**Background**

A purchasing group of town parks and cemetery departments buys by tender. Its crews carry paving, kerbs, planters and headstones from the van to the work over lawns, paths and banks. They need a radio-controlled, battery-driven carrier: a flat deck on two rubber tracks, with the operator walking beside it.

**Goals**

- Carry 300 kg on level ground, and 140 kg up and down a 30 degree bank. On the bank the load is lashed and at most 300 mm high.
- Run at 2.5 km/h or more on the level and turn on the spot, on 48 V and 1,700 W of drive power.
- Drive for 1.5 hours on the level with full load per charge.
- Take an 800 x 600 mm half pallet between removable guards on all four sides. At its top, an end guard bears 1,200 N outward and a side guard 600 N.
- Keep the deck no higher than 460 mm, for loading by hand.
- Stop, and hold on the bank, when the stop control is pressed or when radio or power is lost. A dead carrier must still be movable by hand.

**Constraints**

- Passes a 950 mm gate; at most 1,150 mm long.
- At most 180 kg empty, so that carrier and load may share a 500 kg tail lift.
- At least 80 mm of ground clearance; at most 45 kPa mean ground pressure fully laden.
- Works outdoors in rain, mud and wet grass.
- 300 carriers a year, at a production cost of at most EUR 4,500 each.
- The maker is a medium-sized machine builder with its own machining, sheet-metal, welding and assembly shops. Its regular suppliers cover forgings, mouldings, castings, gears, springs, heat treatment, coatings, rubber goods, electronics and catalogue parts.

The designer's answer:

**1. What the bank and the turn ask of each track**

I reckon with 154 kg empty, so 454 kg laden on the level and 294 kg on the bank. The track's pitch radius on the sprocket is 105 mm (11 teeth x 60 mm / 2π). I assume 8 % rolling resistance.

- Climb: 294 x 9.81 x (sin 30 + 0.08 cos 30) = 1,640 N, or 86 N m per sprocket.
- Turn on the spot with 300 kg: at a friction of 0.7 over 460 mm of ground contact, about 580 N per track, plus 180 N of rolling. That is 79 N m.
- Turning while climbing adds to the 86 N m, so I size for 100 N m continuous and 200 N m for seconds.

**2. A deck over the tracks, not between them**

A deck between the tracks would lie lower. But each side needs 201 mm for track, plates and axle ends. A 950 mm gate then leaves 548 mm, and the half pallet is 600 wide. So the deck lies over the tracks, 990 x 800 mm and 410 high, with 926 x 736 clear between the guards' feet.

The deck is 2 mm S355 sheet on a frame of 40 x 20 x 1.5 tube. If all 300 kg stood midway between the posts on the two long beams alone, they would see 1,470 N x 537 mm / 4 / 1,097 mm³ = 180 MPa. Four posts carry the deck. The front two pass through walled-off wells in the control box, so the box bears no deck load.

**3. Two motors beside their sprocket shafts**

Each track has its own 850 W motor, so steering needs no clutch or differential.

- A worm box at about 70 % efficiency gives 2.7 N m x 40.75 x 0.7 = 77 N m, short of the climb. It would also resist pushing.
- Two spur stages, 97:13 and 71:13, give 40.75:1. At 92 % that makes 101 N m, and 3,000 rpm becomes 2.9 km/h.
- In line, motor (101 mm) and gear case (121 mm) would fill 222 of the 229 mm from the carrier's middle to the side plate. The two motors would stand 14 mm apart, too close for a key at the brake screws. Lying behind the sprocket shaft, they stand 60 mm apart.

The last gear pair carries 200 N m / 53 mm = 3.8 kN at the peak, on 24 mm of face at module 1.5, in case-hardened 16MnCr5. A 6206 bearing sits in the plane of the side plate, 70 mm from the sprocket's middle. A track pull of 1.9 kN loads it with 3.1 kN and the gear with up to 2.1 kN more, against a static rating of about 11 kN.

A spring-applied 4 N m brake in each motor holds 163 N m at the sprocket; the bank asks 76. Two set screws push its armature off for moving a dead carrier.

One gear motor serves both sides, turned over; only its motor is set half a turn round, so that the cable leaves upward. This saves a second set of patterns and fixtures, which the cost limit calls for.

**4. Wheels that share a kerb**

Half the laden weight, doubled for shocks, is 4.5 kN. It acts 73 mm outside the side plate. One 20 mm axle alone would see 414 MPa, above what normalised C45 bears. A 4 mm link plate therefore ties the outer ends of the three wheel axles and the idler axle. Shared by three axles, the stress in the shank is 138 MPa. Inside the side plate the axle steps down to an M16 thread. There the bending has to pass through the spacers, which the nut clamps with about 37.5 kN (120 N m / (0.2 x 16 mm)); that this joint stays closed is to be tested.

The side plates are 8 mm S355, with a folded shelf for box and posts. Three 40 x 40 x 2.5 tubes join them.

**5. Holding the track tight**

The sprocket is at the front, so forward drive pulls through the top run and round the idler, with up to 2 x 1.9 = 3.8 kN. A spring tensioner would need more preload than that, or the idler would give way. I use slots, two M12 rods per idler and clamped axle nuts. The 15 mm of rearward travel takes up over 1 % of the track; 40 mm forward lets the track go on.

**6. Guards**

The guards are 27 x 2 tube on 6 mm S355 feet, held by M8 bolts through sleeves in the deck frame. At 1,200 N an end guard's leg sees 600 N x 126 mm / 915 mm³ = 83 MPa. The foot is the weak point: at its slotted section, 600 N x 144 mm / 264 mm³ = 327 MPa.

**7. Power, stopping and water**

A sealed 48 V, 20 Ah pack lies low between the tracks. Full drive power, 1,700 W at the motor shafts, draws about 42 A at 85 % efficiency, through a 60 A fuse, 2 x 6 mm² cable and a 50 A breaker. The stop button cuts the contactor, both brake coils and both controllers' enable inputs. Loss of radio does the same through the mixer board.

The stop button is a red latching palm button, 40 mm across, and is pulled out to release it. A flush one would be 17 mm across and stand 0.3 mm proud of its rim, too little to strike in haste. The palm button sits at the front between the tracks, out of reach from beside the carrier, so the hand-held radio, which isn't in the model yet, must have a latching stop button too. That one cuts the radio's own supply, which the carrier takes as loss of radio. The radio's levers spring back to the middle when let go; the controllers then brake the carrier to a stop, and the spring brakes hold it.

The welded box has an overhanging lid on a foam gasket. Cables enter by gland or slit grommets, and none crosses a moving joint. Lip seals guard wheels, idlers and drives.

**Making**

The mass limit allows a steel chassis, and the cost limit then rules out aluminium there.

- Plates, box, lid, tray, strap and feet: laser-cut and folded, which needs no press tools.
- Frame tubes: sawn and drilled. Guards: bent.
- Wheel dishes: 3 mm DC01, spun. At 3,600 a year a mandrel costs less than a press tool.
- Wheel hubs: turned from tube, their seats bored after welding.
- Idlers and sprockets: ductile iron, sand-cast with draft. The sprocket's teeth stay as cast, so its gaps leave the cores play.
- Gear cases: A356, sand-cast and milled. 600 of each half a year don't repay a die.
- Shafts and gears: turned, hobbed, case-hardened and ground. The output shaft is 42CrMo4, hardened where its seal runs.
- Motor housing: a sawn 6063 extrusion, bored at both ends.
- Bought: tracks, motor sets, brakes, bearings, seals, battery, controllers, contactor, receiver with its hand-held radio, and panel parts.

**Assembly and service**

1. Weld and powder coat chassis, deck, guards, wheels and box.
2. Build the gear motors. Pass each through its side plate with the motor hanging down, swing it up and screw it on. Fit the sprocket.
3. Mount idlers, link plates and road wheels; tighten the axle nuts.
4. Lever the tracks on with the idlers forward, then tension them.
5. Fit the battery, the wired box and its lid.
6. Bolt the guards to the deck, and the deck to its posts.

The battery strap unscrews from below, so the pack can come out with the deck on. The cable gland over its front edge leaves 14 mm of lift, and the tray's lips stand 23 mm above its underside, so it must be tilted out: to be tested. Both 5 A fuses are changed from under the box. The lid opens only with the deck off; that is the price of the low deck.

**Check against the brief**

The longer ground contact called for below before release isn't in the model yet: it still has 460 mm.

- 300 kg on the level: met at rest and by the drives. Doubled for shocks, the load would put 360 MPa on the two beams alone, above S235's yield, so sheet and frame must share it. How much they take must be worked out before release, and the beams made thicker if it is too little. That is to be tested, as is the side plate's estimated 250 MPa at double load and peak torque.
- 140 kg at 30 degrees: drive and brake suffice. Grip on wet grass is to be tested. Stability holds only with the load's centre 100 mm uphill of the deck's middle, where I estimate tipping at 34 degrees; a half pallet can shift only 63 mm, so it must also be stacked uphill. The carrier must come down in reverse, nose uphill, for nose down the same lashing would put the load downhill. A centred load rears at about 28 degrees nose uphill, so that case is missed; its limit is 20 degrees. Before release the outer road wheels must stand further apart, with sprocket and idler moved to suit, until a centred load has the same 8 degrees in hand on the 30 degree bank, nose up and nose down. How far has to be worked out; with the common centre of mass about 390 mm up (load 560, carrier about 240) I estimate 2 x 390 x tan 38 = 610 mm of ground contact instead of 460, which adds length and mass, and raises the 79 N m of the turn.
- Speed: met, 2.9 km/h. Turning on the spot: 79 of 100 N m as drawn, but on 610 mm of ground contact (580 N x 610 / 460 + 180 N) x 0.105 m = 100 N m. That leaves nothing in hand but the 200 N m for seconds, so long turns with full load are to be tested. Supply and power: met, 48 V and 2 x 850 W.
- 1.5 hours: to be tested. 356 N x 0.81 m/s at 75 % efficiency takes 385 W, so 960 Wh suggests 2.5 hours of straight driving.
- Half pallet: met, 926 x 736 mm.
- Guards: to be tested; the end guard's feet come close to yield. With all 1,200 N over one leg, its foot could see up to 655 MPa, so the legs' shares must be worked out and the feet strengthened to suit.
- Deck height: met, 410 mm.
- Stop and hold: to be tested, from the palm button, the radio's stop button and its levers, and with radio and power lost. Coming down the bank, the spring brakes can bite up to the limit of grip; at 0.7 that tips like a slope of arctan 0.7 = 35 degrees, past the 34 above and only 3 short of the 38 that the longer ground contact is to give a centred load. A softer emergency stop or a lower speed on the bank must be worked out first. There is no obstacle sensor, which is a weak spot and stays open: the buyer must be asked whether one is needed.
- Moving by hand: to be tested. With the brake screws run in, rolling on the level takes about 120 N empty and 360 N laden, plus the drag of gears and motors. On a bank nothing then holds the carrier, so a way to secure it there must be settled too.
- Gate and length: gate met, 860 mm over the idler axles. Length met as drawn, 1,021 mm over the guard screws; 150 mm more ground contact stretches the tracks, with the idlers right back, from 988 to about 1,138 mm, so the 1,150 mm must be checked again.
- Mass: met by estimate as drawn. The first budget was 140 kg; I now reckon with 154 kg of the 180 allowed. The longer ground contact comes on top and has yet to be added up.
- Clearance: met, 89 mm under the heads of the wheel axles.
- Ground pressure: met as a mean, 4,454 N / (2 x 460 x 130 mm) = 37 kPa.
- Rain and mud: to be tested. The breaker's toggle lies open in the front panel and needs a sealed cover, which the model still lacks.
- Cost: not costed, so the EUR 4,500 isn't shown; parts and hours must be priced before release. The shared gear motor, sand castings, spun dishes, folded sheet and steel chassis serve it.

design.py (build123d, millimetres) builds the pieces and their assembly, and ends with product, the parts list, where each made piece names the folder of its shop programs. Its other words: bodies: what moves as one, the first standing still; joins: how the copies of a body hold; joints: a tree, each at 0 in the pose drawn; stops: copies that meet at the end of a range; couples: gears, screws, belts and cables; rolls: how it runs on the floor; cables: drawn only; order: each copy with the way it comes from, and how far; show: about six seconds of the product at work; along: threaded on before the wire is fixed; carries: the load of its use; yearly: how many are made in a year; spec: the ratings, loads, sizes and flows of such a product; drives: what moves each axis; tools: tool points with their payload. Part 1 of 4:

FILE: design.py
"""Remote-controlled tracked carrier: a flat deck on two rubber tracks, each with its own 48 V gear motor."""

import math
from functools import cache

from build123d import *


RIGHT, LEFT = 1, -1  # +x and -x; the control panel faces -y
SIDES = {RIGHT: "right", LEFT: "left"}
LOW = (Align.CENTER, Align.CENTER, Align.MIN)
HIGH = (Align.CENTER, Align.CENTER, Align.MAX)
CLEAR = {3: 3.4, 4: 4.5, 5: 5.5, 6: 6.6, 8: 9, 10: 11, 12: 13, 16: 16.5, 20: 20.5}  # clearance holes
PITCH = {3: 0.5, 4: 0.7, 5: 0.8, 6: 1, 8: 1.25, 10: 1.5, 12: 1.75, 16: 2, 20: 2.5}
CLINCH = {3: (4.2, 6.3, 1.5), 4: (5.4, 7.9, 2), 6: (8.7, 11, 4)}  # self-clinching nuts: hole, body, height
SHEET = 2  # deck plate, box, lid and tray; an inside bend radius that has no name is one thickness
DRAFT = 1.5

# Deck
DECK_W, DECK_L, DECK_Z = 800, 990, 410
DECK_SETBACK, DECK_BEND = 5, 3  # the plate's long edges lie this far in on the side tubes; its ends wrap the tubes' corners
TUBE_W, TUBE_H, TUBE_WALL, TUBE_R = 40, 20, 1.5, 3
FRAME_L = DECK_L - 2 * SHEET
FRAME_Z = DECK_Z - SHEET - TUBE_H / 2
UNDER_DECK = DECK_Z - SHEET - TUBE_H
BEAM_X, RIBS_Y = 202, (-300, -100, 0, 100, 300)
SLEEVE_D, SLEEVE_WALL, SLEEVE_HOLE = 12, 1.5, 12.2  # keeps a bolt from crushing the tube
BEAM_L, RIB_L = FRAME_L - 2 * TUBE_W, 2 * BEAM_X - TUBE_W
LUG_T, DECK_LUG_W, DECK_LUG_H = 8, 30, 40
LUG_GAP, LUG_LEAD = 3, 3  # the right lugs lie against their posts, the left ones stand clear of theirs; all have a lead-in
DECK_BOLT_Z, DECK_BOLT_HOLE, ACCESS_D = 362, 11.5, 18

# Rails
RAIL_D, RAIL_WALL, RAIL_BEND, RAIL_INSET = 27, 2, 55, 16
END_RAIL_SPAN, END_RAIL_H = 674, 132  # centre line, above the deck
SIDE_RAIL_SPAN, SIDE_RAIL_H = 850, 156
FOOT_L, FOOT_T, FOOT_BEND, FOOT_TOP, FOOT_DROP, FOOT_SLOT, FOOT_VENT = 74, 6, 5, 32, 24, 30, 6  # two feet bear 1200 N at the top of an end rail

# Running gear: places are (y, z)
TRACK_X, TRACK_W = 310, 130
TRACK_PITCH, TRACK_LINKS = 60, 36
BELT_T, CORD, LUG_H = 12, 7, 18  # the cords lie CORD outside the belt's inner face
CORE_D, CORE_H = 20, 14  # steel cores, which the sprocket drives
HORN_GAP, HORN_W, HORN_L, HORN_H = 26, 12, 32, 26
LUG_FOOT = [(22, 65), (22, 40), (3, 12), (-23, 12), (-23, 25), (-5, 45), (-5, 65)]  # along, across
LUG_CROWN = [(16, 60), (16, 42), (0, 17), (-17, 17), (-17, 23), (1, 43), (1, 60)]
LUG_POCKET, LUG_POCKET_DEPTH = [(2, 15), (15, 15), (13.5, 27), (3.5, 27)], 7  # in its outer end: along, up
SIPES, SIPE_W, SIPE_DEPTH = (0.25, 0.5, 0.75), 0.08, 1.5  # along its crown, as shares of the crown's width
FLASH_W, FLASH_H = 2, 0.8  # the mould's seams: round both edges of the belt, and across it at one place
SAG_R = 10000
DRIVE_AT, DRIVE_TILT = (-360, 208), 3
WHEEL_D, WHEEL_W, WHEEL_PITCH, WHEEL_Y = 150, 120, 230, -48
WHEEL_Z = LUG_H + BELT_T + WHEEL_D / 2
WHEELS_AT = [(WHEEL_Y + k * WHEEL_PITCH, WHEEL_Z) for k in (-1, 0, 1)]
IDLER_AT, IDLER_D = (333, 190), 216
IDLER_TRAVEL, SLOT_EAR_R = (-40, 15), 19  # rearward it takes up over 1 % of the track

# Side plates and link plates
PLATE_X, PLATE_T, PLATE_BEND = 229, 8, 12  # inner face, thickness, inside bend radius; 250 MPa at the front axle, fully laden at 2 g and peak torque
PLATE_TOP, PLATE_BOTTOM, PLATE_NOSE_R, PLATE_CHIN_Y = 288, 90, 86, -328
PLATE_TAIL = [(300, PLATE_BOTTOM, 10), (400, 165, 10), (400, 245, 10)]
SHELF_Y, SHELF_W = (-322, 330), 50  # the folded top flange
PLATE_HOLES = [(-60, 211, 14), (98, 211, 14), (-106, 138, 18), (138, 138, 18)]
LINK_X, LINK_T, LINK_LIP = 383, 4, 20  # inner face
LINK_LOW, LINK_HIGH = 168, 237  # tops of the two lips
LINK_LOW_Y, LINK_HIGH_Y = (-288, 84), (178, 358)
LINK_NOSE = [(-268, 156), (-328, 140, 40), (-328, PLATE_BOTTOM, 3)]
LINK_TAIL = [(290, PLATE_BOTTOM, 10), (LINK_HIGH_Y[1], 172, 10)]
LINK_HOLES, LINK_HOLE_D = [(-150, 144), (92, 144)], 20
AXLE_SPAN = LINK_X - PLATE_X - PLATE_T
TENSION_LUG_Y, TENSION_LUG_H, TENSION_LUG_W = 234, 40, 32
BLOCK_T, BLOCK_H, BLOCK_FRONT = 20, 36, 31
ROD_L, ROD_GRIP = 130, 18
CROSS_W, CROSS_WALL, CROSS_R = 40, 2.5, 4
CROSS_AT = [(-120, 172), (-20, 172), (275, 242)]
POST_X, POSTS_Y = BEAM_X, (-262, 275)  # the front pair stands in two wells of the box
POST_L = UNDER_DECK - PLATE_TOP

# Wheels
DISH_T, DISH_BACK, DISH_FLAT_R, DISH_RIM, DISH_BEND = 3, 28, 47, 17, 8
HUB_D, HUB_L, HUB_BORE = 56, 124, 40
AXLE_D, AXLE_END, AXLE_HEAD, IDLER_AXLE_L, IDLER_THREAD = 19.97, 29, (27, 11), 244, 30  # the head: across flats, high
AXLE_DIMPLE = (18, 1)  # in the head: across, deep
SPACER_D, SPACER_BORE, SPACER_LEAD, SHORT_SPACER = 30, 21, 1, 21  # the lead-in enters the seal, and leaves a face that meets only the inner ring
SPACER_COLLAR, SPACER_FLANGE = (38, 6), (40, 5)  # across, wide: one centres a spacer in its hub, one bridges the idler's slot
BEARINGS = {6001: (12, 28, 8), 6202: (15, 35, 11), 6203: (17, 40, 12), 6204: (20, 47, 14), 6206: (30, 62, 16)}
WHEEL_BEARING, GRIP = BEARINGS[6204], 0.02  # GRIP comes off a bore that a ring or dowel is pressed into (N7)
HUB_SPACER, IDLER_HUB_SPACER = AXLE_SPAN - 2 * (SHORT_SPACER + WHEEL_BEARING[2]), 15
IDLER_SPACER = (AXLE_SPAN - IDLER_HUB_SPACER) / 2 - WHEEL_BEARING[2]
BORE_CLIP = (49.5, 1.85)  # groove to DIN 472
WHEEL_SEAL, SEAT_ROOM = (SPACER_D, WHEEL_BEARING[1], 7), 1  # a hub's inner bearing is located; the outer one goes in until it meets the spacer, and has this room behind it
IDLER_RIM_W, IDLER_RIM_T, IDLER_HUB_D, IDLER_HUB_L, WEB_T = 22, 13, 66, 63, 9
IDLER_WINDOWS = (6, 42, 86, 18)  # count, from and to radius, spoke
SPROCKET_TEETH, TOOTH_W, TOOTH_FLANK, TOOTH_PLAY = 11, 16, 28, 4  # the play, on a gap's radius, lets a core swing in and out between teeth that are left as cast
TRAVEL = SPROCKET_TEETH * TRACK_PITCH
SPROCKET_R = TRAVEL / (2 * math.pi) - CORD  # to the belt's inner face
SPROCKET_RIM, SPROCKET_HUB_D, SPROCKET_HUB_L, SPROCKET_BORE = (72, 83), 50, 56, 25
SPROCKET_WINDOWS = (5, 33, 64, 18)

# Gear motor. Stations run along the output shaft, from the carrier's middle outward
FIRST_MODULE, LAST_MODULE, PINION_TEETH, FIRST_TEETH, LAST_TEETH, SHIFT, BACKLASH = 1, 1.5, 13, 97, 71, 0.4, 0.06
LAY_X = LAST_MODULE * (PINION_TEETH + LAST_TEETH) / 2
MOTOR_X = LAY_X + FIRST_MODULE * (PINION_TEETH + FIRST_TEETH) / 2
RATIO = FIRST_TEETH * LAST_TEETH / PINION_TEETH**2
RING_Z, RING_D, CONE_Z = 108, 88, 165
RING_HOLES, RING_PCD, RING_GROOVE, RING_DEPTH = 10, 65, (25, 40), 4
MOTOR_FACE, SPLIT, GASKET_T = 131, 182, 0.5
CASE_R, CASE_WALL, CASE_LOBE_X, CASE_BLEND = 63, 6, 60, 3
CASE_BEAD = (1.5, 4)  # round each half at the split: proud, wide
INNER_FLOOR, OUTER_FLOOR = 138, 202
CASE_LUG_D, CASE_LUG_R, CASE_LUG_Z = 17, 69, 166
NECK_Z, NECK_D, PILOT_D, PILOT_Z, MOUNT_PCD, MOUNT_BOSS_D = 226, 88, 76, 258, 100, 21
FLANGE_D, FLANGE_T = 140, PLATE_X - NECK_Z
LAY_BOSS_D, MOTOR_PAD_D, MOTOR_PILOT_D, MOTOR_BOSS_D, MOTOR_BOSS_Z = 48, 120, 50, 14, 149
OUT_BEARING_Z, LAY_BEARING_Z, MOTOR_BEARING_Z = (118, 232), (137, 202), (42, 121)
OUT_SEAL, MOTOR_SEAL = (30, 47, 7), (17, 30, 7)
OUT_SEAL_Z, MOTOR_SEAL_Z = 250, 137
SHIM_T, END_FLOAT = 1, 0.2  # the output shaft's seat shim is chosen by measuring, from 0.5 to 1.5, to leave this float
SUPPORT_RING, SEAT_SHIM, SPROCKET_WASHER = (20, 28, 2), (37, 47, SHIM_T), (25, 44, 4)  # bore, across, thick
WAVE_WASHERS = {6202: (29, 34.6, 0.4, 1.7), 6203: (33.2, 39.6, 0.5, 1.9)}  # bore, across, sheet, working height; free they stand 3.8 and 3.55 high
SEAT_PLAY = 0.01  # on a bore that an outer ring slides in (H7)
FIRST_HUB, FIRST_FACE, FIRST_HUB_D, FIRST_BORE = (149, 169), (155, 167), 30, 16
LAST_HUB, LAST_FACE, LAST_HUB_D, LAST_BORE = (172, 208), (174, 198), 46, 28
LAY_PINION, MOTOR_PINION = (169, 201), (154, 168)
SHAFT_CLIP = (26.6, 1.6)  # groove to DIN 471
SPROCKET_Z = TRACK_X - SPROCKET_HUB_L / 2
OUT_THREAD, SPLIT_PIN_Z = (337, 366), 360
RELIEF_D, RELIEF_Z = 16.4, (339.5, 344.5)  # the M20 thread ends in a relief of the DIN 76 diameter, so that the castle nut runs home; the land behind it centres the washer
KEYS = {"small": (5, 5, 16, 3, 2.3), "rotor": (6, 6, 25, 3.5, 2.8), "wheel": (8, 7, 32, 4, 3.3), "sprocket": (8, 7, 50, 4, 3.3)}  # DIN 6885: b, h, l, t1, t2
MOTOR_D, HOUSING_Z, HOUSING_R, HOUSING_BORE, HOUSING_SEAT = 122, (59, 123), 54, 96, 97
TIE_R, TIE_BOSS_D, TIE_SEAT = 55, 12, 50
TIE_PORT = 6  # the M5 ties' ways through the housing, left as extruded
FIN_ANGLES, FIN_T = (-19, -11.5, 11.5, 19), 3  # to each side of a tie boss
GLAND_Z, GLAND_PAD, GLAND_THREAD = 74, (28, 55), 20  # the pad: width, height above the axis
MOTOR_CABLE, BATTERY_CABLE, SIGNAL_LEAD = 12, 13, 3
STATOR_D, STATOR_BORE, STATOR_Z, WINDING_H, AIR_GAP, ROTOR_BORE, END_PLATE = 100, 60, (85, 117), 7, 0.6, 20, 2
WINDING_R, WINDING_ROOM, GLUE_GAP = (32, 46), 1, 0.05  # the end turns, and the room round them
STATOR_PIN, STATOR_PIN_Z, MAGNET_FLAT = (4, 8), 101, 3  # the flat lies this far from the axis
SPIGOT_L, FRONT_PILOT_Z = 3, 144
SHIELD_Z, SHIELD_FLOOR, SHIELD_ROOM_D, SHIELD_NOTCH = 40, 50, 90, 6
COLLAR_D, COLLAR_BORE, COLLAR_Z, CAP_D, CAP_T = 98, 60, 32, 64, 2
BRAKE_D, BRAKE_L, BRAKE_PCD, BRAKE_BORE, BRAKE_FLANGE = 83, 19, 70, 14, 3
RELEASE_X, RELEASE_Z, RELEASE_L = 36, 34, 20  # two M5 set screws that push the armature off the disc
RING_MAGNET, MAGNET_Z = (8, 12, 3), 35.5
SENSOR_SCREW_X, SENSOR_LEAD_Z, SENSOR_LEAD_HOLE, LEAD_SLEEVE = 19, 36.5, 4.5, (SIGNAL_LEAD, 4.7, 10)
BOARD_T, HALL_BOARD, HALL_HOLE = 1.6, (46, 34), 14

# Control box; panel places are (x, z)
BOX_W, BOX_FRONT, BOX_REAR = 442, -430, -148
LID_Z, LID_GASKET_T, LID_SQUEEZED, LID_GASKET_W = UNDER_DECK - 1, 3, 2, 8  # the lid's top; its foam gasket
BOX_L, BOX_Y, BOX_H = BOX_REAR - BOX_FRONT, (BOX_FRONT + BOX_REAR) / 2, LID_Z - SHEET - LID_SQUEEZED - PLATE_TOP
BOX_GAP, BOX_RELIEF, BOX_FLOOR, BEAD_ROOM = 0.5, 1, PLATE_TOP + SHEET, 4.5
BOX_BOLTS_X, BOX_BOLTS_Y = 204, (-306, -180)
WELL_X, WELL_W = 172, 58  # the wall round each front post, outside
LID_SCREW_X, LID_SCREW_Z, LID_LIP, LID_PLAY = 112, 374, 14, 0.2
LID_ANGLE, LID_STANDOFF = (260, 20), (4, 7.1, 6)  # long, legs; thread, across, long
PANEL_Z = 334
METER_X, CHARGE_X, STOP_X, POWER_X, BREAKER_X = -31, 17, 51, 88, 160
METER_WINDOW, BREAKER_WINDOW, BUTTON_HOLE, CHARGE_HOLE = (45.5, 26.5), (46, 37), 22.2, 16.2  # the last for a GX16 socket
BREAKER_L, BREAKER_W, BREAKER_DEPTH, BREAKER_SCREW = 78, 36, 44, 27
BRACKET_T, BRACKET_W, BRACKET_FOOT = 1.5, 35, 33  # 35 wide as a DIN rail

# Electrics on the box floor: places are (x, y)
CONTROLLER, CONTROLLER_X, CONTROLLER_Y = (80, 130, 38), 128, -247
CONVERTER, CONVERTER_AT = (64, 44, 22), (-140, -385)
CONTACTOR, CONTACTOR_AT = (46, 36, 46), (42, -190)
RESISTOR, RESISTOR_AT = (40, 16, 16), (-52, -190)
DIODE, DIODE_AT = (36, 18, 12), (-45, -378)
FUSE_HOLDER, FUSE_COVER = (16, 20, 16), (20, 24, 10)  # the body above the floor, the cover below it
FUSES_AT = {"Charge fuse": (37, -388), "Control fuse": (58, -388)}
RECEIVER, RECEIVER_AT = (44, 26, 14), (-150, 345)  # (x, z), outside on the rear wall, clear of the steel box
EAR = 7  # from a unit's case to its screws
MIXER_BOARD, MIXER_AT, MIXER_HOLES, STANDOFF_L = (100, 64), (0, -310), (92, 56), 8
MOTOR_LEAD_Y = -237.6  # where both of a motor's cables come up
REAR_GLAND_AT, REAR_GROMMET_AT = (-10, 343), (-95, 345)  # (x, z)
BATTERY, BATTERY_Y = (300, 140, 120), -70
TRAY_L, TRAY_LIP, TRAY_PLAY = 368, 25, 0.5
TRAY_Z = CROSS_AT[0][1] + CROSS_W / 2
BATTERY_Z = TRAY_Z + SHEET
STRAP_W, STRAP_FOOT, STRAP_BOLT_X, PAD_T, PAD_SQUEEZED, PAD_L, PAD_X = 40, TRAY_L / 2, 170, 10, 7, 50, 120


def polar(radius, angle, about=(0, 0)):
    return about[0] + radius * math.cos(math.radians(angle)), about[1] + radius * math.sin(math.radians(angle))


def ring_of(radius, count, start=0, about=(0, 0)):
    return [polar(radius, start + k * 360 / count, about) for k in range(count)]


NOTCH_Y = math.sqrt(CASE_LUG_R**2 - (CASE_LOBE_X / 2) ** 2)
CASE_BOLTS = [*(polar(CASE_LUG_R, a) for a in (120, 180, 240)), (CASE_LOBE_X / 2, NOTCH_Y), (CASE_LOBE_X / 2, -NOTCH_Y), *(polar(CASE_LUG_R, a, (MOTOR_X, 0)) for a in (-75, 0, 75))]
CASE_DOWELS = [(75, CASE_R + 1), polar(CASE_LUG_R, -45, (MOTOR_X, 0))]
MOUNT_BOLTS = ring_of(MOUNT_PCD / 2, 4, 45)
TIE_BOLTS = ring_of(TIE_R, 4, 45)
MOTOR_BOLTS, SHIELD_TIES = TIE_BOLTS[::2], TIE_BOLTS[1::2]  # two run on into the gear case; two end in the front shield, and keep a loose motor shut
BRAKE_BOLTS = ring_of(BRAKE_PCD / 2, 3, -90)
RELEASE_SCREWS = ring_of(RELEASE_X, 2)
SENSOR_SCREWS = ring_of(SENSOR_SCREW_X, 2)
SHIELD_NOTCH_ANGLES = [15 * k for k in range(24) if k % 6 != 3]


def ears(at, length, along_x=True):
    return [(at[0] + way * (length / 2 + EAR) * along_x, at[1] + way * (length / 2 + EAR) * (not along_x)) for way in (-1, 1)]


def corners(size, about=(0, 0)):
    return [(about[0] + a * size[0] / 2, about[1] + b * size[1] / 2) for a in (-1, 1) for b in (-1, 1)]


UNIT_SCREWS = [*(p for side in SIDES for p in ears((side * CONTROLLER_X, CONTROLLER_Y), CONTROLLER[1], False)), *ears(CONVERTER_AT, CONVERTER[0]), *ears(CONTACTOR_AT, CONTACTOR[0]), *ears(RESISTOR_AT, RESISTOR[0]), *ears(DIODE_AT, DIODE[0])]
BOX_BOLTS = [(side * BOX_BOLTS_X, y) for side in SIDES for y in BOX_BOLTS_Y]
FLOOR_GROMMETS = [*((side * GLAND_Z, MOTOR_LEAD_Y, 20) for side in SIDES), *((side * SENSOR_LEAD_Z, MOTOR_LEAD_Y, 12) for side in SIDES)]


# ---------------------------------------------------------------- sketches that many pieces share


def outline(points):
    """A face through corners (a, b), or (a, b, radius) where the corner is rounded."""
    with BuildSketch() as sketch:
        with BuildLine():
            Polyline(*[p[:2] for p in points], close=True)
        make_face()
        for p in points:
            if len(p) > 2:
                fillet(sketch.vertices().sort_by_distance((p[0], p[1], 0))[0], p[2])
    face = sketch.face()
    return face if face.normal_at().Z > 0 else -face


def folded(points, thickness, radius=None):
    """The section of sheet along a middle line, bent with this inside radius or with one thickness."""
    with BuildSketch() as sketch:
        with BuildLine():
            FilletPolyline(*points, radius=(radius or thickness) + thickness / 2)
        trace(line_width=thickness)
    return sketch.sketch


def steps(start, *stages, edge=0.5, bore=False):
    """Points (r, z) along diameters (d, to z), with a chamfer on every corner that stands out."""
    points, out = [], -1 if bore else 1
    for k, (d, end) in enumerate(stages):
        for z, way, other in ((start, 1, stages[k - 1][0] if k else None), (end, -1, stages[k + 1][0] if k + 1 < len(stages) else None)):
            rise = out * (d - other) / 2 if other else math.inf
            size = min(edge, round(0.3 * rise, 1)) if rise > 0.6 else 0
            points += [(d / 2 - out * size, z), (d / 2, z + way * size)][::way] if size else [(d / 2, z)]
        start = end
    return points


def section(outside, inside=None):
    """Half the section of a round piece, upright in the XZ plane."""
    inside = inside or [(0, outside[0][1]), (0, outside[-1][1])]
    return Plane.XZ * outline([*outside, *inside[::-1]])


def nosed(points, size, ends=(True, True)):
    """The same points, with a larger chamfer where a thread or a fit starts."""
    points = list(points)
    if ends[0]:
        (r, _), z = points[1], points[0][1]
        points[:2] = [(r - size, z), (r, z + size)]
    if ends[1]:
        (r, _), z = points[-2], points[-1][1]
        points[-2:] = [(r, z - size), (r - size, z)]
    return points


def tip_diameter(module, teeth, shift):
    return module * (teeth + 2 + 2 * shift)


def gear(module, teeth, shift):
    """A 20 degree involute gear, with a tooth on +X."""
    pitch, pressure = module * teeth / 2, math.radians(20)
    base, tip, root = pitch * math.cos(pressure), tip_diameter(module, teeth, shift) / 2, pitch - module * (1.25 - shift)
    half = (module * (math.pi / 2 + 2 * shift * math.tan(pressure)) - BACKLASH) / (2 * pitch) + math.tan(pressure) - pressure
    start = max(base, root + 0.3 * module)
    radii = [start + (tip - start) * (k / 4) ** 1.5 for k in range(5)]
    flank = [(r, math.degrees(half - math.tan(math.acos(base / r)) + math.acos(base / r))) for r in radii]
    with BuildSketch() as sketch:
        with BuildLine():
            for k in range(teeth):
                at, foot, top = k * 360 / teeth, flank[0][1], flank[-1][1]
                Spline(*[polar(r, at - a) for r, a in flank])
                ThreePointArc(polar(tip, at - top), polar(tip, at), polar(tip, at + top))
                Spline(*[polar(r, at + a) for r, a in flank[::-1]])
                ThreePointArc(polar(start, at + foot), polar(root, at + 180 / teeth), polar(start, at + 360 / teeth - foot))
        make_face()
    return sketch.sketch


def keyway(bore, key):
    """A hub's keyway, toward +X."""
    return outline([(0, -key[0] / 2), (bore / 2 + key[4], -key[0] / 2), (bore / 2 + key[4], key[0] / 2), (0, key[0] / 2)])


def key_plane(shaft, z, key):
    """The floor of a shaft's keyway, on its +X side."""
    return Plane((shaft / 2 - key[3], 0, z), x_dir=(0, 0, 1), z_dir=(1, 0, 0))


def key_seat(shaft, z, key):
    with BuildPart() as seat:
        with BuildSketch(key_plane(shaft, z, key)):
            SlotOverall(key[2], key[0])
        extrude(amount=key[1])
    return seat.part


def drilled(d, depth, full=None):
    """A blind hole from z = 0 downward; a tapped one has its full diameter to that depth and its core below."""
    core = d - PITCH[d] if full else d
    wall = [(d / 2, 0), (d / 2, -full), (core / 2, -full)] if full else [(d / 2, 0)]
    with BuildPart() as hole:
        revolve(Plane.XZ * outline([(0, 0), *wall, (core / 2, -depth), (0, -depth - 0.3 * core)]), Axis.Z)
    return hole.part


# ---------------------------------------------------------------- chassis


def idler_slot():
    with BuildSketch() as slot:
        SlotCenterToCenter(IDLER_TRAVEL[1] - IDLER_TRAVEL[0], AXLE_D + 0.5)
    return Pos(IDLER_AT[0] + sum(IDLER_TRAVEL) / 2, IDLER_AT[1]) * slot.sketch


def side_plate_web():
    """The right side plate up to its bend, seen from outside."""
    top, chin = PLATE_TOP - PLATE_BEND - PLATE_T, (PLATE_CHIN_Y, PLATE_BOTTOM)
    brow = polar(PLATE_NOSE_R, 180 - math.degrees(math.asin((top - DRIVE_AT[1]) / PLATE_NOSE_R)), DRIVE_AT)
    away = math.degrees(math.atan2(chin[1] - DRIVE_AT[1], chin[0] - DRIVE_AT[0]) - math.acos(PLATE_NOSE_R / math.dist(chin, DRIVE_AT)))
    jaw = polar(PLATE_NOSE_R, away, DRIVE_AT)
    with BuildSketch() as web:
        add(outline([brow, jaw, (*chin, 20), *PLATE_TAIL, (SHELF_Y[1], top)]))
        with BuildLine():
            ThreePointArc(brow, polar(PLATE_NOSE_R, 180, DRIVE_AT), jaw)
            Line(jaw, brow)
        make_face()
        with Locations(Location((*DRIVE_AT, 0), -DRIVE_TILT)):
            Circle(PILOT_D / 2 + 0.15, mode=Mode.SUBTRACT)
            with Locations(*MOUNT_BOLTS):
                Circle(CLEAR[10] / 2, mode=Mode.SUBTRACT)
        with Locations(*WHEELS_AT):
            Circle(CLEAR[20] / 2, mode=Mode.SUBTRACT)
        for y, z, d in PLATE_HOLES:
            with Locations((y, z)):
                Circle(d / 2, mode=Mode.SUBTRACT)
        add(idler_slot(), mode=Mode.SUBTRACT)
    return web.sketch


def lip(span, top, start, reach, thickness, radius):
    """A flange folded from the top of an upright web; its middle line leaves the web at z = start and ends at z = reach."""
    with BuildPart() as flange:
        plane = Plane((span[0], 0, 0), x_dir=(0, 1, 0), z_dir=(1, 0, 0))
        extrude(plane * folded([(top - radius - thickness - 1, start), (top - thickness / 2, start), (top - thickness / 2, reach)], thickness, radius), span[1] - span[0], dir=(1, 0, 0))
        with Locations((0, top - radius - thickness, 0)):
            Box(4 * DECK_L, 2 * thickness, 4 * thickness, align=(Align.CENTER, Align.MAX, Align.CENTER), mode=Mode.SUBTRACT)
    return flange.part


@cache
def make_side_plate(side=RIGHT):
    with BuildPart() as plate:
        extrude(side_plate_web(), PLATE_T, dir=(0, 0, 1))
        add(lip(SHELF_Y, PLATE_TOP, PLATE_T / 2, PLATE_T - SHELF_W, PLATE_T, PLATE_BEND))
        with Locations(*[Location((y, PLATE_TOP, BOX_BOLTS_X - PLATE_X), (90, 0, 0)) for y in BOX_BOLTS_Y]):
            Cylinder(6 / 2, 2 * PLATE_T, mode=Mode.SUBTRACT)  # M6 for the box
        if side == LEFT:
            mirror(about=Plane.XZ, mode=Mode.REPLACE)
    return plate.part


def link_plate_web():
    low, high = LINK_LOW - 2 * LINK_T, LINK_HIGH - 2 * LINK_T
    with BuildSketch() as web:
        add(outline([*LINK_NOSE, *LINK_TAIL, (LINK_HIGH_Y[1], high), (LINK_HIGH_Y[0] - LINK_T, high), (LINK_LOW_Y[1] + LINK_T, low), (LINK_LOW_Y[0], low), (LINK_LOW_Y[0], LINK_NOSE[0][1])]))
        with Locations((IDLER_AT[0] + IDLER_TRAVEL[1], IDLER_AT[1])):
            Circle(SLOT_EAR_R)  # round the slot's end, behind the tension block
        with Locations(*WHEELS_AT):
            Circle(CLEAR[20] / 2, mode=Mode.SUBTRACT)
        add(idler_slot(), mode=Mode.SUBTRACT)
    return web.sketch


@cache
def make_link_plate(side=RIGHT):
    with BuildPart() as plate:
        extrude(link_plate_web(), LINK_T, dir=(0, 0, 1))
        for span, top in ((LINK_LOW_Y, LINK_LOW), (LINK_HIGH_Y, LINK_HIGH)):
            add(lip(span, top, LINK_T / 2, LINK_LIP, LINK_T, LINK_T))
        with Locations(*LINK_HOLES):
            Cylinder(LINK_HOLE_D / 2, 2 * LINK_T, mode=Mode.SUBTRACT)
        if side == LEFT:
            mirror(about=Plane.XZ, mode=Mode.REPLACE)
    return plate.part


def box_tube(width, height, wall, corner, length):
    """Rectangular tube along X, centred."""
    with BuildPart() as tube:
        with BuildSketch(Plane.YZ):
            RectangleRounded(width, height, corner)
            RectangleRounded(width - 2 * wall, height - 2 * wall, corner - wall, mode=Mode.SUBTRACT)
        extrude(amount=length / 2, both=True)
    return tube.part


VENT_D = 4  # lets the air out of a tube that is welded shut


def vented(tube, height):
    with BuildPart() as piece:
        add(tube)
        Cylinder(VENT_D / 2, height, align=HIGH, mode=Mode.SUBTRACT)
    return piece.part


@cache
def make_crossmember():
    return vented(box_tube(CROSS_W, CROSS_W, CROSS_WALL, CROSS_R, 2 * PLATE_X), CROSS_W)


POST_HOLE = DECK_BOLT_Z - PLATE_TOP - POST_L / 2


@cache
def make_post():
    with BuildPart() as post:
        add(box_tube(TUBE_W, TUBE_H, TUBE_WALL, TUBE_R, POST_L))
        with Locations((POST_HOLE, 0)):
            Cylinder(DECK_BOLT_HOLE / 2, TUBE_H, mode=Mode.SUBTRACT)
            Cylinder(ACCESS_D / 2, TUBE_H, align=LOW, mode=Mode.SUBTRACT)  # the screw's head goes in here
    return post.part


WASHER_T = {3: 0.5, 6: 1.6, 8: 1.6, 16: 3, 20: 3}
ROD_OFF = WASHER_T[20] + BLOCK_T / 2  # the tension rod's axis, off the plate


@cache
def make_tension_lug():
    with BuildPart() as lug:
        with BuildSketch():
            add(outline([(0, -TENSION_LUG_H / 2), (TENSION_LUG_W, -TENSION_LUG_H / 2, 4), (TENSION_LUG_W, TENSION_LUG_H / 2, 4), (0, TENSION_LUG_H / 2)]))
            with Locations((ROD_OFF, 0)):
                Circle(CLEAR[12] / 2, mode=Mode.SUBTRACT)
        extrude(amount=LUG_T)
    return lug.part


def tension_block_blank():
    with BuildSketch() as blank:
        add(outline([(0, BLOCK_H / 2), (-BLOCK_FRONT, BLOCK_H / 2, 3), (-BLOCK_FRONT, -BLOCK_H / 2, 3), (0, -BLOCK_H / 2)]))
        Circle(BLOCK_H / 2)
        Circle(CLEAR[20] / 2, mode=Mode.SUBTRACT)
    return blank.sketch


@cache
def make_tension_block():
    with BuildPart() as block:
        extrude(tension_block_blank(), BLOCK_T, dir=(0, 0, 1))
        with Locations(Location((0, 0, BLOCK_T / 2), (0, -90, 0))):
            Cylinder(12 / 2, BLOCK_FRONT, align=LOW, mode=Mode.SUBTRACT)  # M12 for the rod
    return block.part


TRAY_W = BATTERY[1] + 2 * (TRAY_PLAY + SHEET)
TRAY_LINE = [(-TRAY_W / 2 + SHEET / 2, TRAY_LIP), (-TRAY_W / 2 + SHEET / 2, SHEET / 2), (TRAY_W / 2 - SHEET / 2, SHEET / 2), (TRAY_W / 2 - SHEET / 2, TRAY_LIP)]
STRAP_X, STRAP_H = BATTERY[0] / 2 + TRAY_PLAY + SHEET / 2, BATTERY[2] + PAD_SQUEEZED + SHEET / 2
STRAP_LINE = [(-STRAP_FOOT, SHEET / 2), (-STRAP_X, SHEET / 2), (-STRAP_X, STRAP_H), (STRAP_X, STRAP_H), (STRAP_X, SHEET / 2), (STRAP_FOOT, SHEET / 2)]


def strip(line, thickness, width, holes=(), hole=0, radius=None):
    """Folded sheet with its section in the XZ plane, and upright holes at these places along X."""
    with BuildPart() as piece:
        extrude(Plane.XZ * folded(line, thickness, radius), width / 2, both=True)
        for x in holes:
            with Locations((x, 0)):
                Cylinder(hole / 2, 2 * thickness, mode=Mode.SUBTRACT)
    return piece.part


@cache
def make_battery_tray():
    with BuildPart() as tray:
        add(strip(TRAY_LINE, SHEET, TRAY_L))
        with Locations((0, -STRAP_BOLT_X), (0, STRAP_BOLT_X)):
            Cylinder(CLEAR[6] / 2, 2 * SHEET, mode=Mode.SUBTRACT)
    return tray.part


@cache
def make_battery_strap():
    return strip(STRAP_LINE, SHEET, STRAP_W, (-STRAP_BOLT_X, STRAP_BOLT_X), CLINCH[6][0])


@cache
def make_battery_pad():  # drawn free; the strap squeezes it to PAD_SQUEEZED
    with BuildPart() as pad:
        with BuildSketch():
            RectangleRounded(PAD_L, STRAP_W, 3)
        extrude(amount=PAD_T)
    return pad.part


# ---------------------------------------------------------------- control box

BOX_FLAT = (BOX_W - 4 * SHEET, BOX_L - 4 * SHEET)  # the floor between its bends
WALL_H = BOX_H - 2 * SHEET


def box_floor():
    with BuildSketch() as floor:
        Rectangle(*BOX_FLAT)
        for x, y, d in [*FLOOR_GROMMETS, *((x, y, CLEAR[6]) for x, y in BOX_BOLTS), *((x, y, CLINCH[4][0]) for x, y in UNIT_SCREWS), *((x, y, CLINCH[3][0]) for x, y in corners(MIXER_HOLES, MIXER_AT))]:
            with Locations((x, y - BOX_Y)):
                Circle(d / 2, mode=Mode.SUBTRACT)
        with Locations(*[(x, y - BOX_Y) for x, y in FUSES_AT.values()]):
            Rectangle(*FUSE_HOLDER[:2], mode=Mode.SUBTRACT)
        with Locations(*[(side * (POST_X - BEAD_ROOM / 2), POSTS_Y[0] - BOX_Y) for side in SIDES]):
            RectangleRounded(TUBE_H + BEAD_ROOM + 1, TUBE_W + 2 * BEAD_ROOM, TUBE_R, mode=Mode.SUBTRACT)  # for the posts, which are welded on three sides
    return floor.sketch


def box_wall(which):
    """A wall above its bend, seen from outside; heights count from the top of the bend."""
    way, rise = {"front": 1, "rear": -1, "right": 1, "left": -1}[which], PLATE_TOP + 2 * SHEET
    holes, windows = [(x, LID_SCREW_Z, CLEAR[4]) for x in (-LID_SCREW_X, LID_SCREW_X)], []
    if which == "front":
        holes += [(CHARGE_X, PANEL_Z, CHARGE_HOLE), (STOP_X, PANEL_Z, BUTTON_HOLE), (POWER_X, PANEL_Z, BUTTON_HOLE), *((BREAKER_X, PANEL_Z + k * BREAKER_SCREW, CLEAR[3]) for k in (-1, 1))]
        windows = [(METER_X, METER_WINDOW), (BREAKER_X, BREAKER_WINDOW)]
    elif which == "rear":
        holes += [(*REAR_GLAND_AT, GLAND_THREAD + 0.2), (*REAR_GROMMET_AT, 12), *((x, z, CLINCH[4][0]) for x, z in RECEIVER_SCREWS)]
    else:
        holes = [(POSTS_Y[0] - BOX_Y, DECK_BOLT_Z, ACCESS_D)]  # opens into the well, for the deck's screw
    with BuildSketch() as wall:
        Rectangle(BOX_W if which in ("front", "rear") else BOX_L - 2 * (SHEET + BOX_GAP), WALL_H, align=(Align.CENTER, Align.MIN))
        for along, z, d in holes:
            with Locations((way * along, z - rise)):
                Circle(d / 2, mode=Mode.SUBTRACT)
        for along, size in windows:
            with Locations((along, PANEL_Z - rise)):
                Rectangle(*size, mode=Mode.SUBTRACT)
    return wall.sketch


def elbow(length, thickness):
    """The bend alone between a floor that ends at y = 0 and a wall that rises on its -y side."""
    with BuildPart() as bend:
        with BuildSketch(Plane.YZ):
            with Locations((0, 2 * thickness)):
                Circle(2 * thickness)
                Circle(thickness, mode=Mode.SUBTRACT)
                Rectangle(2 * thickness, 2 * thickness, align=Align.MAX, mode=Mode.INTERSECT)
        extrude(amount=length / 2, both=True)
    return bend.part


BOX_WALLS = {"front": 0, "right": 90, "rear": 180, "left": 270}
RECEIVER_SCREWS = ears(RECEIVER_AT, RECEIVER[0])


@cache
def make_control_box():  # its four corners and their reliefs are welded shut and dressed; the beads are left out
    with BuildPart() as box:
        extrude(box_floor(), SHEET, dir=(0, 0, 1))
        for which, turn in BOX_WALLS.items():
            length, depth = BOX_FLAT[::-1] if turn % 180 else BOX_FLAT
            edge = Rot(0, 0, turn) * Pos(0, -depth / 2)
            add(edge * elbow(length - 2 * BOX_RELIEF, SHEET))
            extrude(edge * Pos(0, -SHEET, 2 * SHEET) * (Plane.XZ * box_wall(which)), SHEET)
    return box.part


WELL_L, WELL_H = BOX_W / 2 - SHEET - WELL_X, BOX_H - SHEET
WELL_LINE = [(-WELL_W / 2 + SHEET / 2, WELL_L), (-WELL_W / 2 + SHEET / 2, SHEET / 2), (WELL_W / 2 - SHEET / 2, SHEET / 2), (WELL_W / 2 - SHEET / 2, WELL_L)]


@cache
def make_post_well():  # shuts a front post and its deck lug out of the box
    with BuildPart() as well:
        add(strip(WELL_LINE, SHEET, WELL_H))
        with Locations(Location((0, -WELL_H / 2, WELL_L), (0, 90, 0))):
            Box(2 * SHEET, 2 * SHEET, WELL_W, rotation=(0, 0, 45), mode=Mode.SUBTRACT)  # clears the floor's bend; the weld fills it
    return well.part


GASKET_OVER = (LID_GASKET_W - SHEET) / 2  # to each side of a wall
LID_W, LID_L = BOX_W + 2 * (GASKET_OVER + 2 * SHEET), BOX_L + 2 * GASKET_OVER
LID_LINE = [(-LID_W / 2 + SHEET / 2, LID_LIP), (-LID_W / 2 + SHEET / 2, SHEET / 2), (LID_W / 2 - SHEET / 2, SHEET / 2), (LID_W / 2 - SHEET / 2, LID_LIP)]
WELL_MOUTH = (BOX_W / 2 - WELL_X - LID_GASKET_W - SHEET, WELL_W - LID_GASKET_W - SHEET)
WELLS_AT = [(side * (BOX_W / 2 + WELL_X) / 2, BOX_Y - POSTS_Y[0]) for side in SIDES]  # on the upturned lid


@cache
def make_box_lid():  # lies upside down here; it overhangs every wall, with a drip lip toward each track
    with BuildPart() as lid:
        add(strip(LID_LINE, SHEET, LID_L))
        with BuildSketch():
            with Locations(*WELLS_AT):
                RectangleRounded(*WELL_MOUTH, SHEET)
        extrude(amount=SHEET, mode=Mode.SUBTRACT)
    return lid.part


@cache
def make_lid_gasket():  # drawn free; the tops of the walls and wells squeeze it to LID_SQUEEZED
    with BuildPart() as gasket:
        with BuildSketch():
            RectangleRounded(BOX_W + 2 * GASKET_OVER, LID_L, SHEET)
            RectangleRounded(BOX_W - LID_GASKET_W - SHEET, BOX_L - LID_GASKET_W - SHEET, SHEET, mode=Mode.SUBTRACT)
            with Locations(*WELLS_AT):
                RectangleRounded(WELL_MOUTH[0] + 2 * LID_GASKET_W, WELL_MOUTH[1] + 2 * LID_GASKET_W, SHEET)
                RectangleRounded(*WELL_MOUTH, SHEET, mode=Mode.SUBTRACT)
        extrude(amount=LID_GASKET_T)
    return gasket.part


LID_ANGLE_LINE = [(LID_ANGLE[1], SHEET / 2), (SHEET / 2, SHEET / 2), (SHEET / 2, LID_ANGLE[1])]
LID_ANGLE_HOLES = [(way * LID_SCREW_X, LID_Z - SHEET - LID_SCREW_Z) for way in SIDES]


@cache
def make_lid_angle():  # under the lid; its standoffs reach past the gasket to the wall
    with BuildPart() as angle:
        add(strip(LID_ANGLE_LINE, SHEET, LID_ANGLE[0]))
        with BuildSketch(Plane.YZ):
            with Locations(*LID_ANGLE_HOLES):
                Circle(LID_STANDOFF[1] / 2)
        extrude(amount=SHEET, mode=Mode.SUBTRACT)
    return angle.part


BRACKET_X, BRACKET_H = BREAKER_W / 2 + 0.5 + BRACKET_T / 2, BREAKER_DEPTH + BRACKET_T / 2
BRACKET_LINE = [(-BRACKET_FOOT, BRACKET_T / 2), (-BRACKET_X, BRACKET_T / 2), (-BRACKET_X, BRACKET_H), (BRACKET_X, BRACKET_H), (BRACKET_X, BRACKET_T / 2), (BRACKET_FOOT, BRACKET_T / 2)]


@cache
def make_breaker_bracket():
    return strip(BRACKET_LINE, BRACKET_T, BRACKET_W, (-BREAKER_SCREW, BREAKER_SCREW), CLINCH[3][0])


# ---------------------------------------------------------------- deck and rails

DECK_LINE = [(-DECK_L / 2 + SHEET / 2, TUBE_H + SHEET), (-DECK_L / 2 + SHEET / 2, SHEET / 2), (DECK_L / 2 - SHEET / 2, SHEET / 2), (DECK_L / 2 - SHEET / 2, TUBE_H + SHEET)]
DECK_PLATE_W = DECK_W - 2 * DECK_SETBACK


@cache
def make_deck_plate():  # lies upside down here, its length along X
    with BuildPart() as plate:
        add(strip(DECK_LINE, SHEET, DECK_PLATE_W, radius=DECK_BEND))
        with Locations(*[Location((0, way * END_RAIL_SPAN / 2, DECK_Z - FRAME_Z), (0, 90, 0)) for way in (-1, 1)]):
            Cylinder(CLEAR[8] / 2, DECK_L, mode=Mode.SUBTRACT)
    return plate.part


def frame_tube(length, span):
    """One side of the deck frame: mitred, longest at -y, drilled for the rail feet."""
    with BuildPart() as tube:
        add(box_tube(TUBE_W, TUBE_H, TUBE_WALL, TUBE_R, length))
        with BuildSketch():
            Trapezoid(length + 2, TUBE_W + 2, 45)
        extrude(amount=TUBE_H, both=True, mode=Mode.INTERSECT)
        with Locations(*[Location((way * span / 2, 0, 0), (90, 0, 0)) for way in (-1, 1)]):
            Cylinder(SLEEVE_HOLE / 2, TUBE_W, mode=Mode.SUBTRACT)
    return tube.part


@cache
def make_deck_sleeve():
    return make_ring(SLEEVE_D - 2 * SLEEVE_WALL, SLEEVE_D, TUBE_W)


@cache
def make_deck_end_tube():
    return frame_tube(DECK_W, END_RAIL_SPAN)


@cache
def make_deck_side_tube():
    return frame_tube(FRAME_L, SIDE_RAIL_SPAN)


@cache
def make_deck_beam():
    return vented(box_tube(TUBE_W, TUBE_H, TUBE_WALL, TUBE_R, BEAM_L), TUBE_H)


@cache
def make_deck_rib():
    return vented(box_tube(TUBE_W, TUBE_H, TUBE_WALL, TUBE_R, RIB_L), TUBE_H)


DECK_LUG_HOLE = (0, DECK_BOLT_Z - UNDER_DECK)


def deck_lug_blank():
    with BuildPart() as blank:
        extrude(outline([(-DECK_LUG_W / 2, 0), (-DECK_LUG_W / 2, -DECK_LUG_H, 8), (DECK_LUG_W / 2, -DECK_LUG_H, 8), (DECK_LUG_W / 2, 0)]), LUG_T)
    return blank.part


@cache
def make_deck_lug():  # its upper face here meets the post
    with BuildPart() as lug:
        add(deck_lug_blank())
        with Locations(DECK_LUG_HOLE):
            Cylinder(8 / 2, 2 * LUG_T, mode=Mode.SUBTRACT)  # M8
        with BuildSketch(Plane.YZ):
            add(outline([(-DECK_LUG_H, LUG_T - LUG_LEAD), (LUG_LEAD - DECK_LUG_H, LUG_T), (-DECK_LUG_H, LUG_T)]))
        extrude(amount=DECK_LUG_W, both=True, mode=Mode.SUBTRACT)
    return lug.part


def rail(span, height):
    top = height - FOOT_T
    with BuildPart() as tube:
        with BuildLine(Plane.XZ):
            FilletPolyline((-span / 2, 0), (-span / 2, top), (span / 2, top), (span / 2, 0), radius=RAIL_BEND)
        with BuildSketch():
            with Locations((-span / 2, 0)):
                Circle(RAIL_D / 2)
                Circle(RAIL_D / 2 - RAIL_WALL, mode=Mode.SUBTRACT)
        sweep()
    return tube.part


@cache
def make_end_rail():
    return rail(END_RAIL_SPAN, END_RAIL_H)


@cache
def make_side_rail():
    return rail(SIDE_RAIL_SPAN, SIDE_RAIL_H)


FOOT_LINE = [(FOOT_TOP, FOOT_T / 2), (-FOOT_T / 2, FOOT_T / 2), (-FOOT_T / 2, -FOOT_DROP)]


def foot_angle():  # the origin lies on the deck's edge, X runs inward
    return strip(FOOT_LINE, FOOT_T, FOOT_L, (RAIL_INSET,), FOOT_VENT, FOOT_BEND)


@cache
def make_rail_foot():
    with BuildPart() as foot:
        add(foot_angle())
        with BuildSketch(Plane.YZ):
            with Locations((0, FRAME_Z - DECK_Z)):
                SlotOverall(FOOT_SLOT, CLEAR[8])
        extrude(amount=-FOOT_T, mode=Mode.SUBTRACT)
    return foot.part


# ---------------------------------------------------------------- wheels


def dish_line(offset):
    """The dish's section from the hub to the rim: its inside at offset 0, its outside at DISH_T."""
    rim, floor, shoulder = WHEEL_D / 2 - DISH_T, DISH_BACK + DISH_T, WHEEL_W / 2 - DISH_RIM
    slope = math.atan2(shoulder - floor, rim - DISH_FLAT_R)
    points = [(HUB_D / 2 + 0.1, floor - offset), (DISH_FLAT_R + offset * math.tan(slope / 2), floor - offset), (rim + offset, shoulder - offset * math.tan(math.pi / 4 - slope / 2)), (rim + offset, WHEEL_W / 2)]
    with BuildLine(Plane.XZ) as line:
        FilletPolyline(*points, radius=DISH_BEND + offset)
    return line.wire(), points


@cache
def make_wheel_dish():
    (inside, a), (outside, b) = dish_line(0), dish_line(DISH_T)
    with BuildPart() as dish:
        ends = [Edge.make_line((a[k][0], 0, a[k][1]), (b[k][0], 0, b[k][1])) for k in (0, -1)]
        revolve(Face(Wire([*inside.edges(), *outside.edges(), *ends])), Axis.Z)
    return dish.part


def wheel_bore(length, spacer):
    return steps(-length / 2, (WHEEL_BEARING[1] - GRIP, -spacer / 2), (HUB_BORE, spacer / 2 - SEAT_ROOM), (WHEEL_BEARING[1] - GRIP, length / 2), edge=0.8, bore=True)


def clip_groove(spacer):
    with BuildPart() as groove:
        with Locations((0, 0, -spacer / 2 - WHEEL_BEARING[2])):
            Cylinder(BORE_CLIP[0] / 2, BORE_CLIP[1], align=HIGH)
    return groove.part


HUB = steps(-HUB_L / 2, (HUB_D, HUB_L / 2)), wheel_bore(HUB_L, HUB_SPACER)
AXLE_SHOULDER, AXLE_NECK = -(AXLE_SPAN + PLATE_T) / 2, AXLE_SPAN / 2 + LINK_T  # the shank ends in the middle of the side plate, so that the nut clamps the spacers before it meets the thread's run-out
AXLE_TOP, AXLE_CORNER = AXLE_NECK + AXLE_HEAD[1], AXLE_HEAD[0] / math.sqrt(3)
AXLE_SHANK = nosed(steps(AXLE_SHOULDER - AXLE_END, (16, AXLE_SHOULDER), (AXLE_D, AXLE_NECK)), 1.5, (True, False))[:-2] + [(AXLE_D / 2, AXLE_NECK)]
WHEEL_AXLE = [*AXLE_SHANK, (AXLE_HEAD[0] / 2 - 0.5, AXLE_NECK), (AXLE_CORNER + 0.5, AXLE_NECK + 1), (AXLE_CORNER + 0.5, AXLE_TOP - 1.8), (AXLE_HEAD[0] / 2 - 0.5, AXLE_TOP)]
IDLER_AXLE = nosed(steps(-IDLER_AXLE_L / 2, (AXLE_D, IDLER_AXLE_L / 2)), 1.8)


@cache
def make_wheel_hub():
    with BuildPart() as hub:
        revolve(section(*HUB), Axis.Z)
        add(clip_groove(HUB_SPACER), mode=Mode.SUBTRACT)
    return hub.part


def turned(outside, inside=None):
    with BuildPart() as piece:
        revolve(section(outside, inside), Axis.Z)
    return piece.part


@cache
def make_wheel_axle():  # from hexagon bar, M16 at its end
    with BuildPart() as axle:
        revolve(section(WHEEL_AXLE), Axis.Z)
        with BuildSketch():
            RegularPolygon(AXLE_CORNER, 6)
        extrude(amount=AXLE_SPAN, both=True, mode=Mode.INTERSECT)
        with Locations((0, 0, AXLE_TOP)):
            Cylinder(AXLE_DIMPLE[0] / 2, AXLE_DIMPLE[1], align=HIGH, mode=Mode.SUBTRACT)
    return axle.part


@cache
def make_idler_axle():  # M20 at both ends
    return turned(IDLER_AXLE)


def spacer_profile(*stages):
    return steps(0, *stages, edge=SPACER_LEAD), steps(0, (SPACER_BORE, stages[-1][1]), edge=0.3, bore=True)


def collared(length):
    d, width = SPACER_COLLAR
    return spacer_profile((SPACER_D, (length - width) / 2), (d, (length + width) / 2), (SPACER_D, length))


SPACERS = {"Short spacer": spacer_profile((SPACER_D, SHORT_SPACER)), "Hub spacer": collared(HUB_SPACER), "Idler hub spacer": collared(IDLER_HUB_SPACER),
           "Idler spacer": spacer_profile(SPACER_FLANGE, (SPACER_D, IDLER_SPACER))}


@cache
def make_short_spacer():
    return turned(*SPACERS["Short spacer"])


@cache
def make_hub_spacer():
    return turned(*SPACERS["Hub spacer"])


@cache
def make_idler_hub_spacer():
    return turned(*SPACERS["Idler hub spacer"])

@cache
def make_idler_spacer():
    return turned(*SPACERS["Idler spacer"])


def lean(height, angle=DRAFT):
    return height * math.tan(math.radians(angle))


def cast_wheel(hub_d, hub_l, rim, windows, teeth_r=None):
    """A spoked wheel as cast, parted in its middle plane. rim: its inner and outer radius."""
    count, inner, outer, spoke = windows
    hub, web, face = hub_l / 2, WEB_T / 2, IDLER_RIM_W / 2
    half = [(hub_d / 2 - lean(hub, 2), hub), (hub_d / 2, web, 5), (rim[0], web, 3), (rim[0] + lean(face - web, 10), face, 1.5)]
    if teeth_r:
        half += [(rim[1] - 1, face, 1), (rim[1], TOOTH_W / 2, 1), (teeth_r - lean(TOOTH_W / 2), TOOTH_W / 2 - 2, 2)]
    else:
        half += [(rim[1] - lean(face), face, 2)]
    with BuildPart() as wheel:
        revolve(Plane.XZ * outline([(0, hub), *half, (teeth_r or rim[1], 0), (0, 0)]), Axis.Z)
        with BuildSketch() as openings:
            Circle(outer)
            Circle(inner, mode=Mode.SUBTRACT)
            with PolarLocations(outer, count):
                Rectangle(2 * outer, spoke, mode=Mode.SUBTRACT)
            fillet(openings.vertices(), 9)
        extrude(amount=web + 2, taper=-5, mode=Mode.SUBTRACT)
        if teeth_r:
            seat, centre = CORE_D / 2 + TOOTH_PLAY, SPROCKET_R - CORE_H + CORE_D / 2 + TOOTH_PLAY
            root = polar(seat, 90 + TOOTH_FLANK, (centre, 0))
            mouth = polar(CORE_D, TOOTH_FLANK, root)
            with BuildSketch(mode=Mode.PRIVATE) as gap:
                with BuildLine():
                    ThreePointArc(root, (centre - seat, 0), (root[0], -root[1]))
                    Polyline((root[0], -root[1]), (mouth[0], -mouth[1]), mouth, root)
                make_face()
            with BuildSketch():
                with PolarLocations(0, SPROCKET_TEETH, 180):
                    add(gap.sketch)
            extrude(amount=face, taper=-DRAFT, mode=Mode.SUBTRACT)
        mirror(about=Plane.XY)
    return wheel.part


def idler_casting(stock=0):
    return cast_wheel(IDLER_HUB_D, IDLER_HUB_L + 2 * stock, (IDLER_D / 2 - IDLER_RIM_T, IDLER_D / 2), IDLER_WINDOWS)


def sprocket_casting(stock=0):
    return cast_wheel(SPROCKET_HUB_D, SPROCKET_HUB_L + 2 * stock, SPROCKET_RIM, SPROCKET_WINDOWS, SPROCKET_R - 0.5)


IDLER_BORE = wheel_bore(IDLER_HUB_L, IDLER_HUB_SPACER)
SPROCKET_HOLE = steps(-SPROCKET_HUB_L / 2, (SPROCKET_BORE, SPROCKET_HUB_L / 2), edge=0.5, bore=True)


@cache
def make_idler():
    with BuildPart() as idler:
        add(idler_casting())
        revolve(section(IDLER_BORE), Axis.Z, mode=Mode.SUBTRACT)
        add(clip_groove(IDLER_HUB_SPACER), mode=Mode.SUBTRACT)
    return idler.part


@cache
def make_sprocket():
    with BuildPart() as sprocket:
        add(sprocket_casting())
        revolve(section(SPROCKET_HOLE), Axis.Z, mode=Mode.SUBTRACT)
        extrude(keyway(SPROCKET_BORE, KEYS["sprocket"]), SPROCKET_HUB_L, both=True, mode=Mode.SUBTRACT)
    return sprocket.part


# ---------------------------------------------------------------- track


def track_line(offset):
    """The track's path, offset from the belt's inner face: from the sprocket's nose over the top and back along the ground."""
    sprocket, idler = (DRIVE_AT, SPROCKET_R), (IDLER_AT, IDLER_D / 2 + CORE_H)
    rear, front = (WHEELS_AT[-1], WHEEL_D / 2), (WHEELS_AT[0], WHEEL_D / 2)

    def heading(a, b):
        return math.degrees(math.atan2(b[1] - a[1], b[0] - a[0]))

    def normal(a, b):
        return heading(a[0], b[0]) + math.degrees(math.acos((a[1] - b[1]) / math.dist(a[0], b[0])))

    def on(wheel, angle):
        return (*polar(wheel[1] + offset, angle, wheel[0]), 0)

    def wrap(wheel, start, end):
        return Edge.make_three_point_arc(on(wheel, start), on(wheel, start - (start - end) % 360 / 2), on(wheel, end))

    near, far, span = SAG_R + sprocket[1], SAG_R + idler[1], math.dist(DRIVE_AT, IDLER_AT)
    leave = heading(DRIVE_AT, IDLER_AT) + math.degrees(math.acos((near**2 + span**2 - far**2) / (2 * near * span)))
    above = polar(near, leave, DRIVE_AT)
    land, nose = heading(IDLER_AT, above), 180 - DRIVE_TILT
    sag = Edge.make_three_point_arc(on(sprocket, leave), (*polar(SAG_R - offset, (leave + land) / 2 + 180, above), 0), on(idler, land))
    edges, angle = [wrap(sprocket, nose, leave), sag], land
    for a, b in ((idler, rear), (rear, front), (front, sprocket)):
        edges += [wrap(a, angle, angle := normal(a, b)), Edge.make_line(on(a, angle), on(b, angle))]
    return [*edges, wrap(sprocket, angle, nose)]


def belt_place(pitches):
    """A frame on the belt's inner face, so many pitches from the sprocket's nose."""
    edges = track_line(CORD)
    run = pitches * sum(e.length for e in edges) / TRACK_LINKS
    for edge in edges:
        if run <= edge.length:
            return Plane(edge @ (run / edge.length), x_dir=edge % (run / edge.length), z_dir=(0, 0, 1)).location * Pos(0, -CORD)
        run -= edge.length


def crown_line(share, way):
    """A line along a lug's crown, between its two flanks and short of its ends."""
    outer, knee, inner = (Vector(LUG_CROWN[a]) * (1 - share) + Vector(LUG_CROWN[b]) * share for a, b in ((0, 6), (1, 5), (2, 4)))
    return [(p.X, way * p.Y) for p in (outer + (knee - outer) * 0.2, knee, inner + (knee - inner) * 0.1)]


def track_link():
    """What one pitch carries: X runs along the belt, Y outward from its inner face."""
    with BuildPart() as link:
        for way in (-1, 1):
            loft([Plane.XZ.offset(-y) * outline([(a, way * b) for a, b in shape]) for y, shape in ((BELT_T - 4, LUG_FOOT), (BELT_T + LUG_H, LUG_CROWN))], ruled=True)
            extrude(Plane.XY.offset(way * TRACK_W / 2) * outline(LUG_POCKET), LUG_POCKET_DEPTH, dir=(0, 0, -way), mode=Mode.SUBTRACT)
            for share in SIPES:
                sipe = outline([*crown_line(share - SIPE_W / 2, way), *crown_line(share + SIPE_W / 2, way)[::-1]])
                extrude(Plane.XZ.offset(-BELT_T - LUG_H) * sipe, SIPE_DEPTH, dir=(0, -1, 0), mode=Mode.SUBTRACT)
            with BuildSketch(Plane.XZ.offset(-4)):
                with Locations((0, way * (HORN_GAP + HORN_W) / 2)):
                    Rectangle(HORN_L, HORN_W)
            with BuildSketch(Plane.XZ.offset(HORN_H)):
                with Locations((0, way * (HORN_GAP + HORN_W) / 2)):
                    Rectangle(HORN_L / 3, HORN_W / 2)
            loft(ruled=True)
        with BuildSketch():
            with Locations((0, CORE_D / 2 - CORE_H)):
                Circle(CORE_D / 2)
                Rectangle(CORE_D, CORE_D / 2, align=(Align.CENTER, Align.MIN))
        extrude(amount=(HORN_GAP + HORN_W) / 2, both=True)
    return link.part


@cache
def make_track():
    link = track_link()
    with BuildPart() as track:
        extrude(Face(Wire(track_line(BELT_T)), [Wire(track_line(0))]), TRACK_W / 2, both=True)
        extrude(Face(Wire(track_line((BELT_T + FLASH_W) / 2)), [Wire(track_line((BELT_T - FLASH_W) / 2))]), TRACK_W / 2 + FLASH_H, both=True)
        with Locations(belt_place(0.5) * Pos(0, BELT_T)):
            Box(FLASH_W, 2 * FLASH_H, TRACK_W)
        add([at * solid for at in map(belt_place, range(TRACK_LINKS)) for solid in link.solids()])
        split(bisect_by=Plane.XZ, keep=Keep.BOTTOM)  # lugs flatten on the floor
    return track.part


# ---------------------------------------------------------------- gear case


def case_plan(radius, barrel=True):
    """The case at its split: the barrel round the output wheel, and the lobe that reaches to the motor."""
    with BuildSketch() as plan:
        with Locations(((CASE_LOBE_X + MOTOR_X) / 2, 0)):
            SlotCenterToCenter(MOTOR_X - CASE_LOBE_X, 2 * radius)
        if barrel:
            Circle(radius)
    return plan.sketch
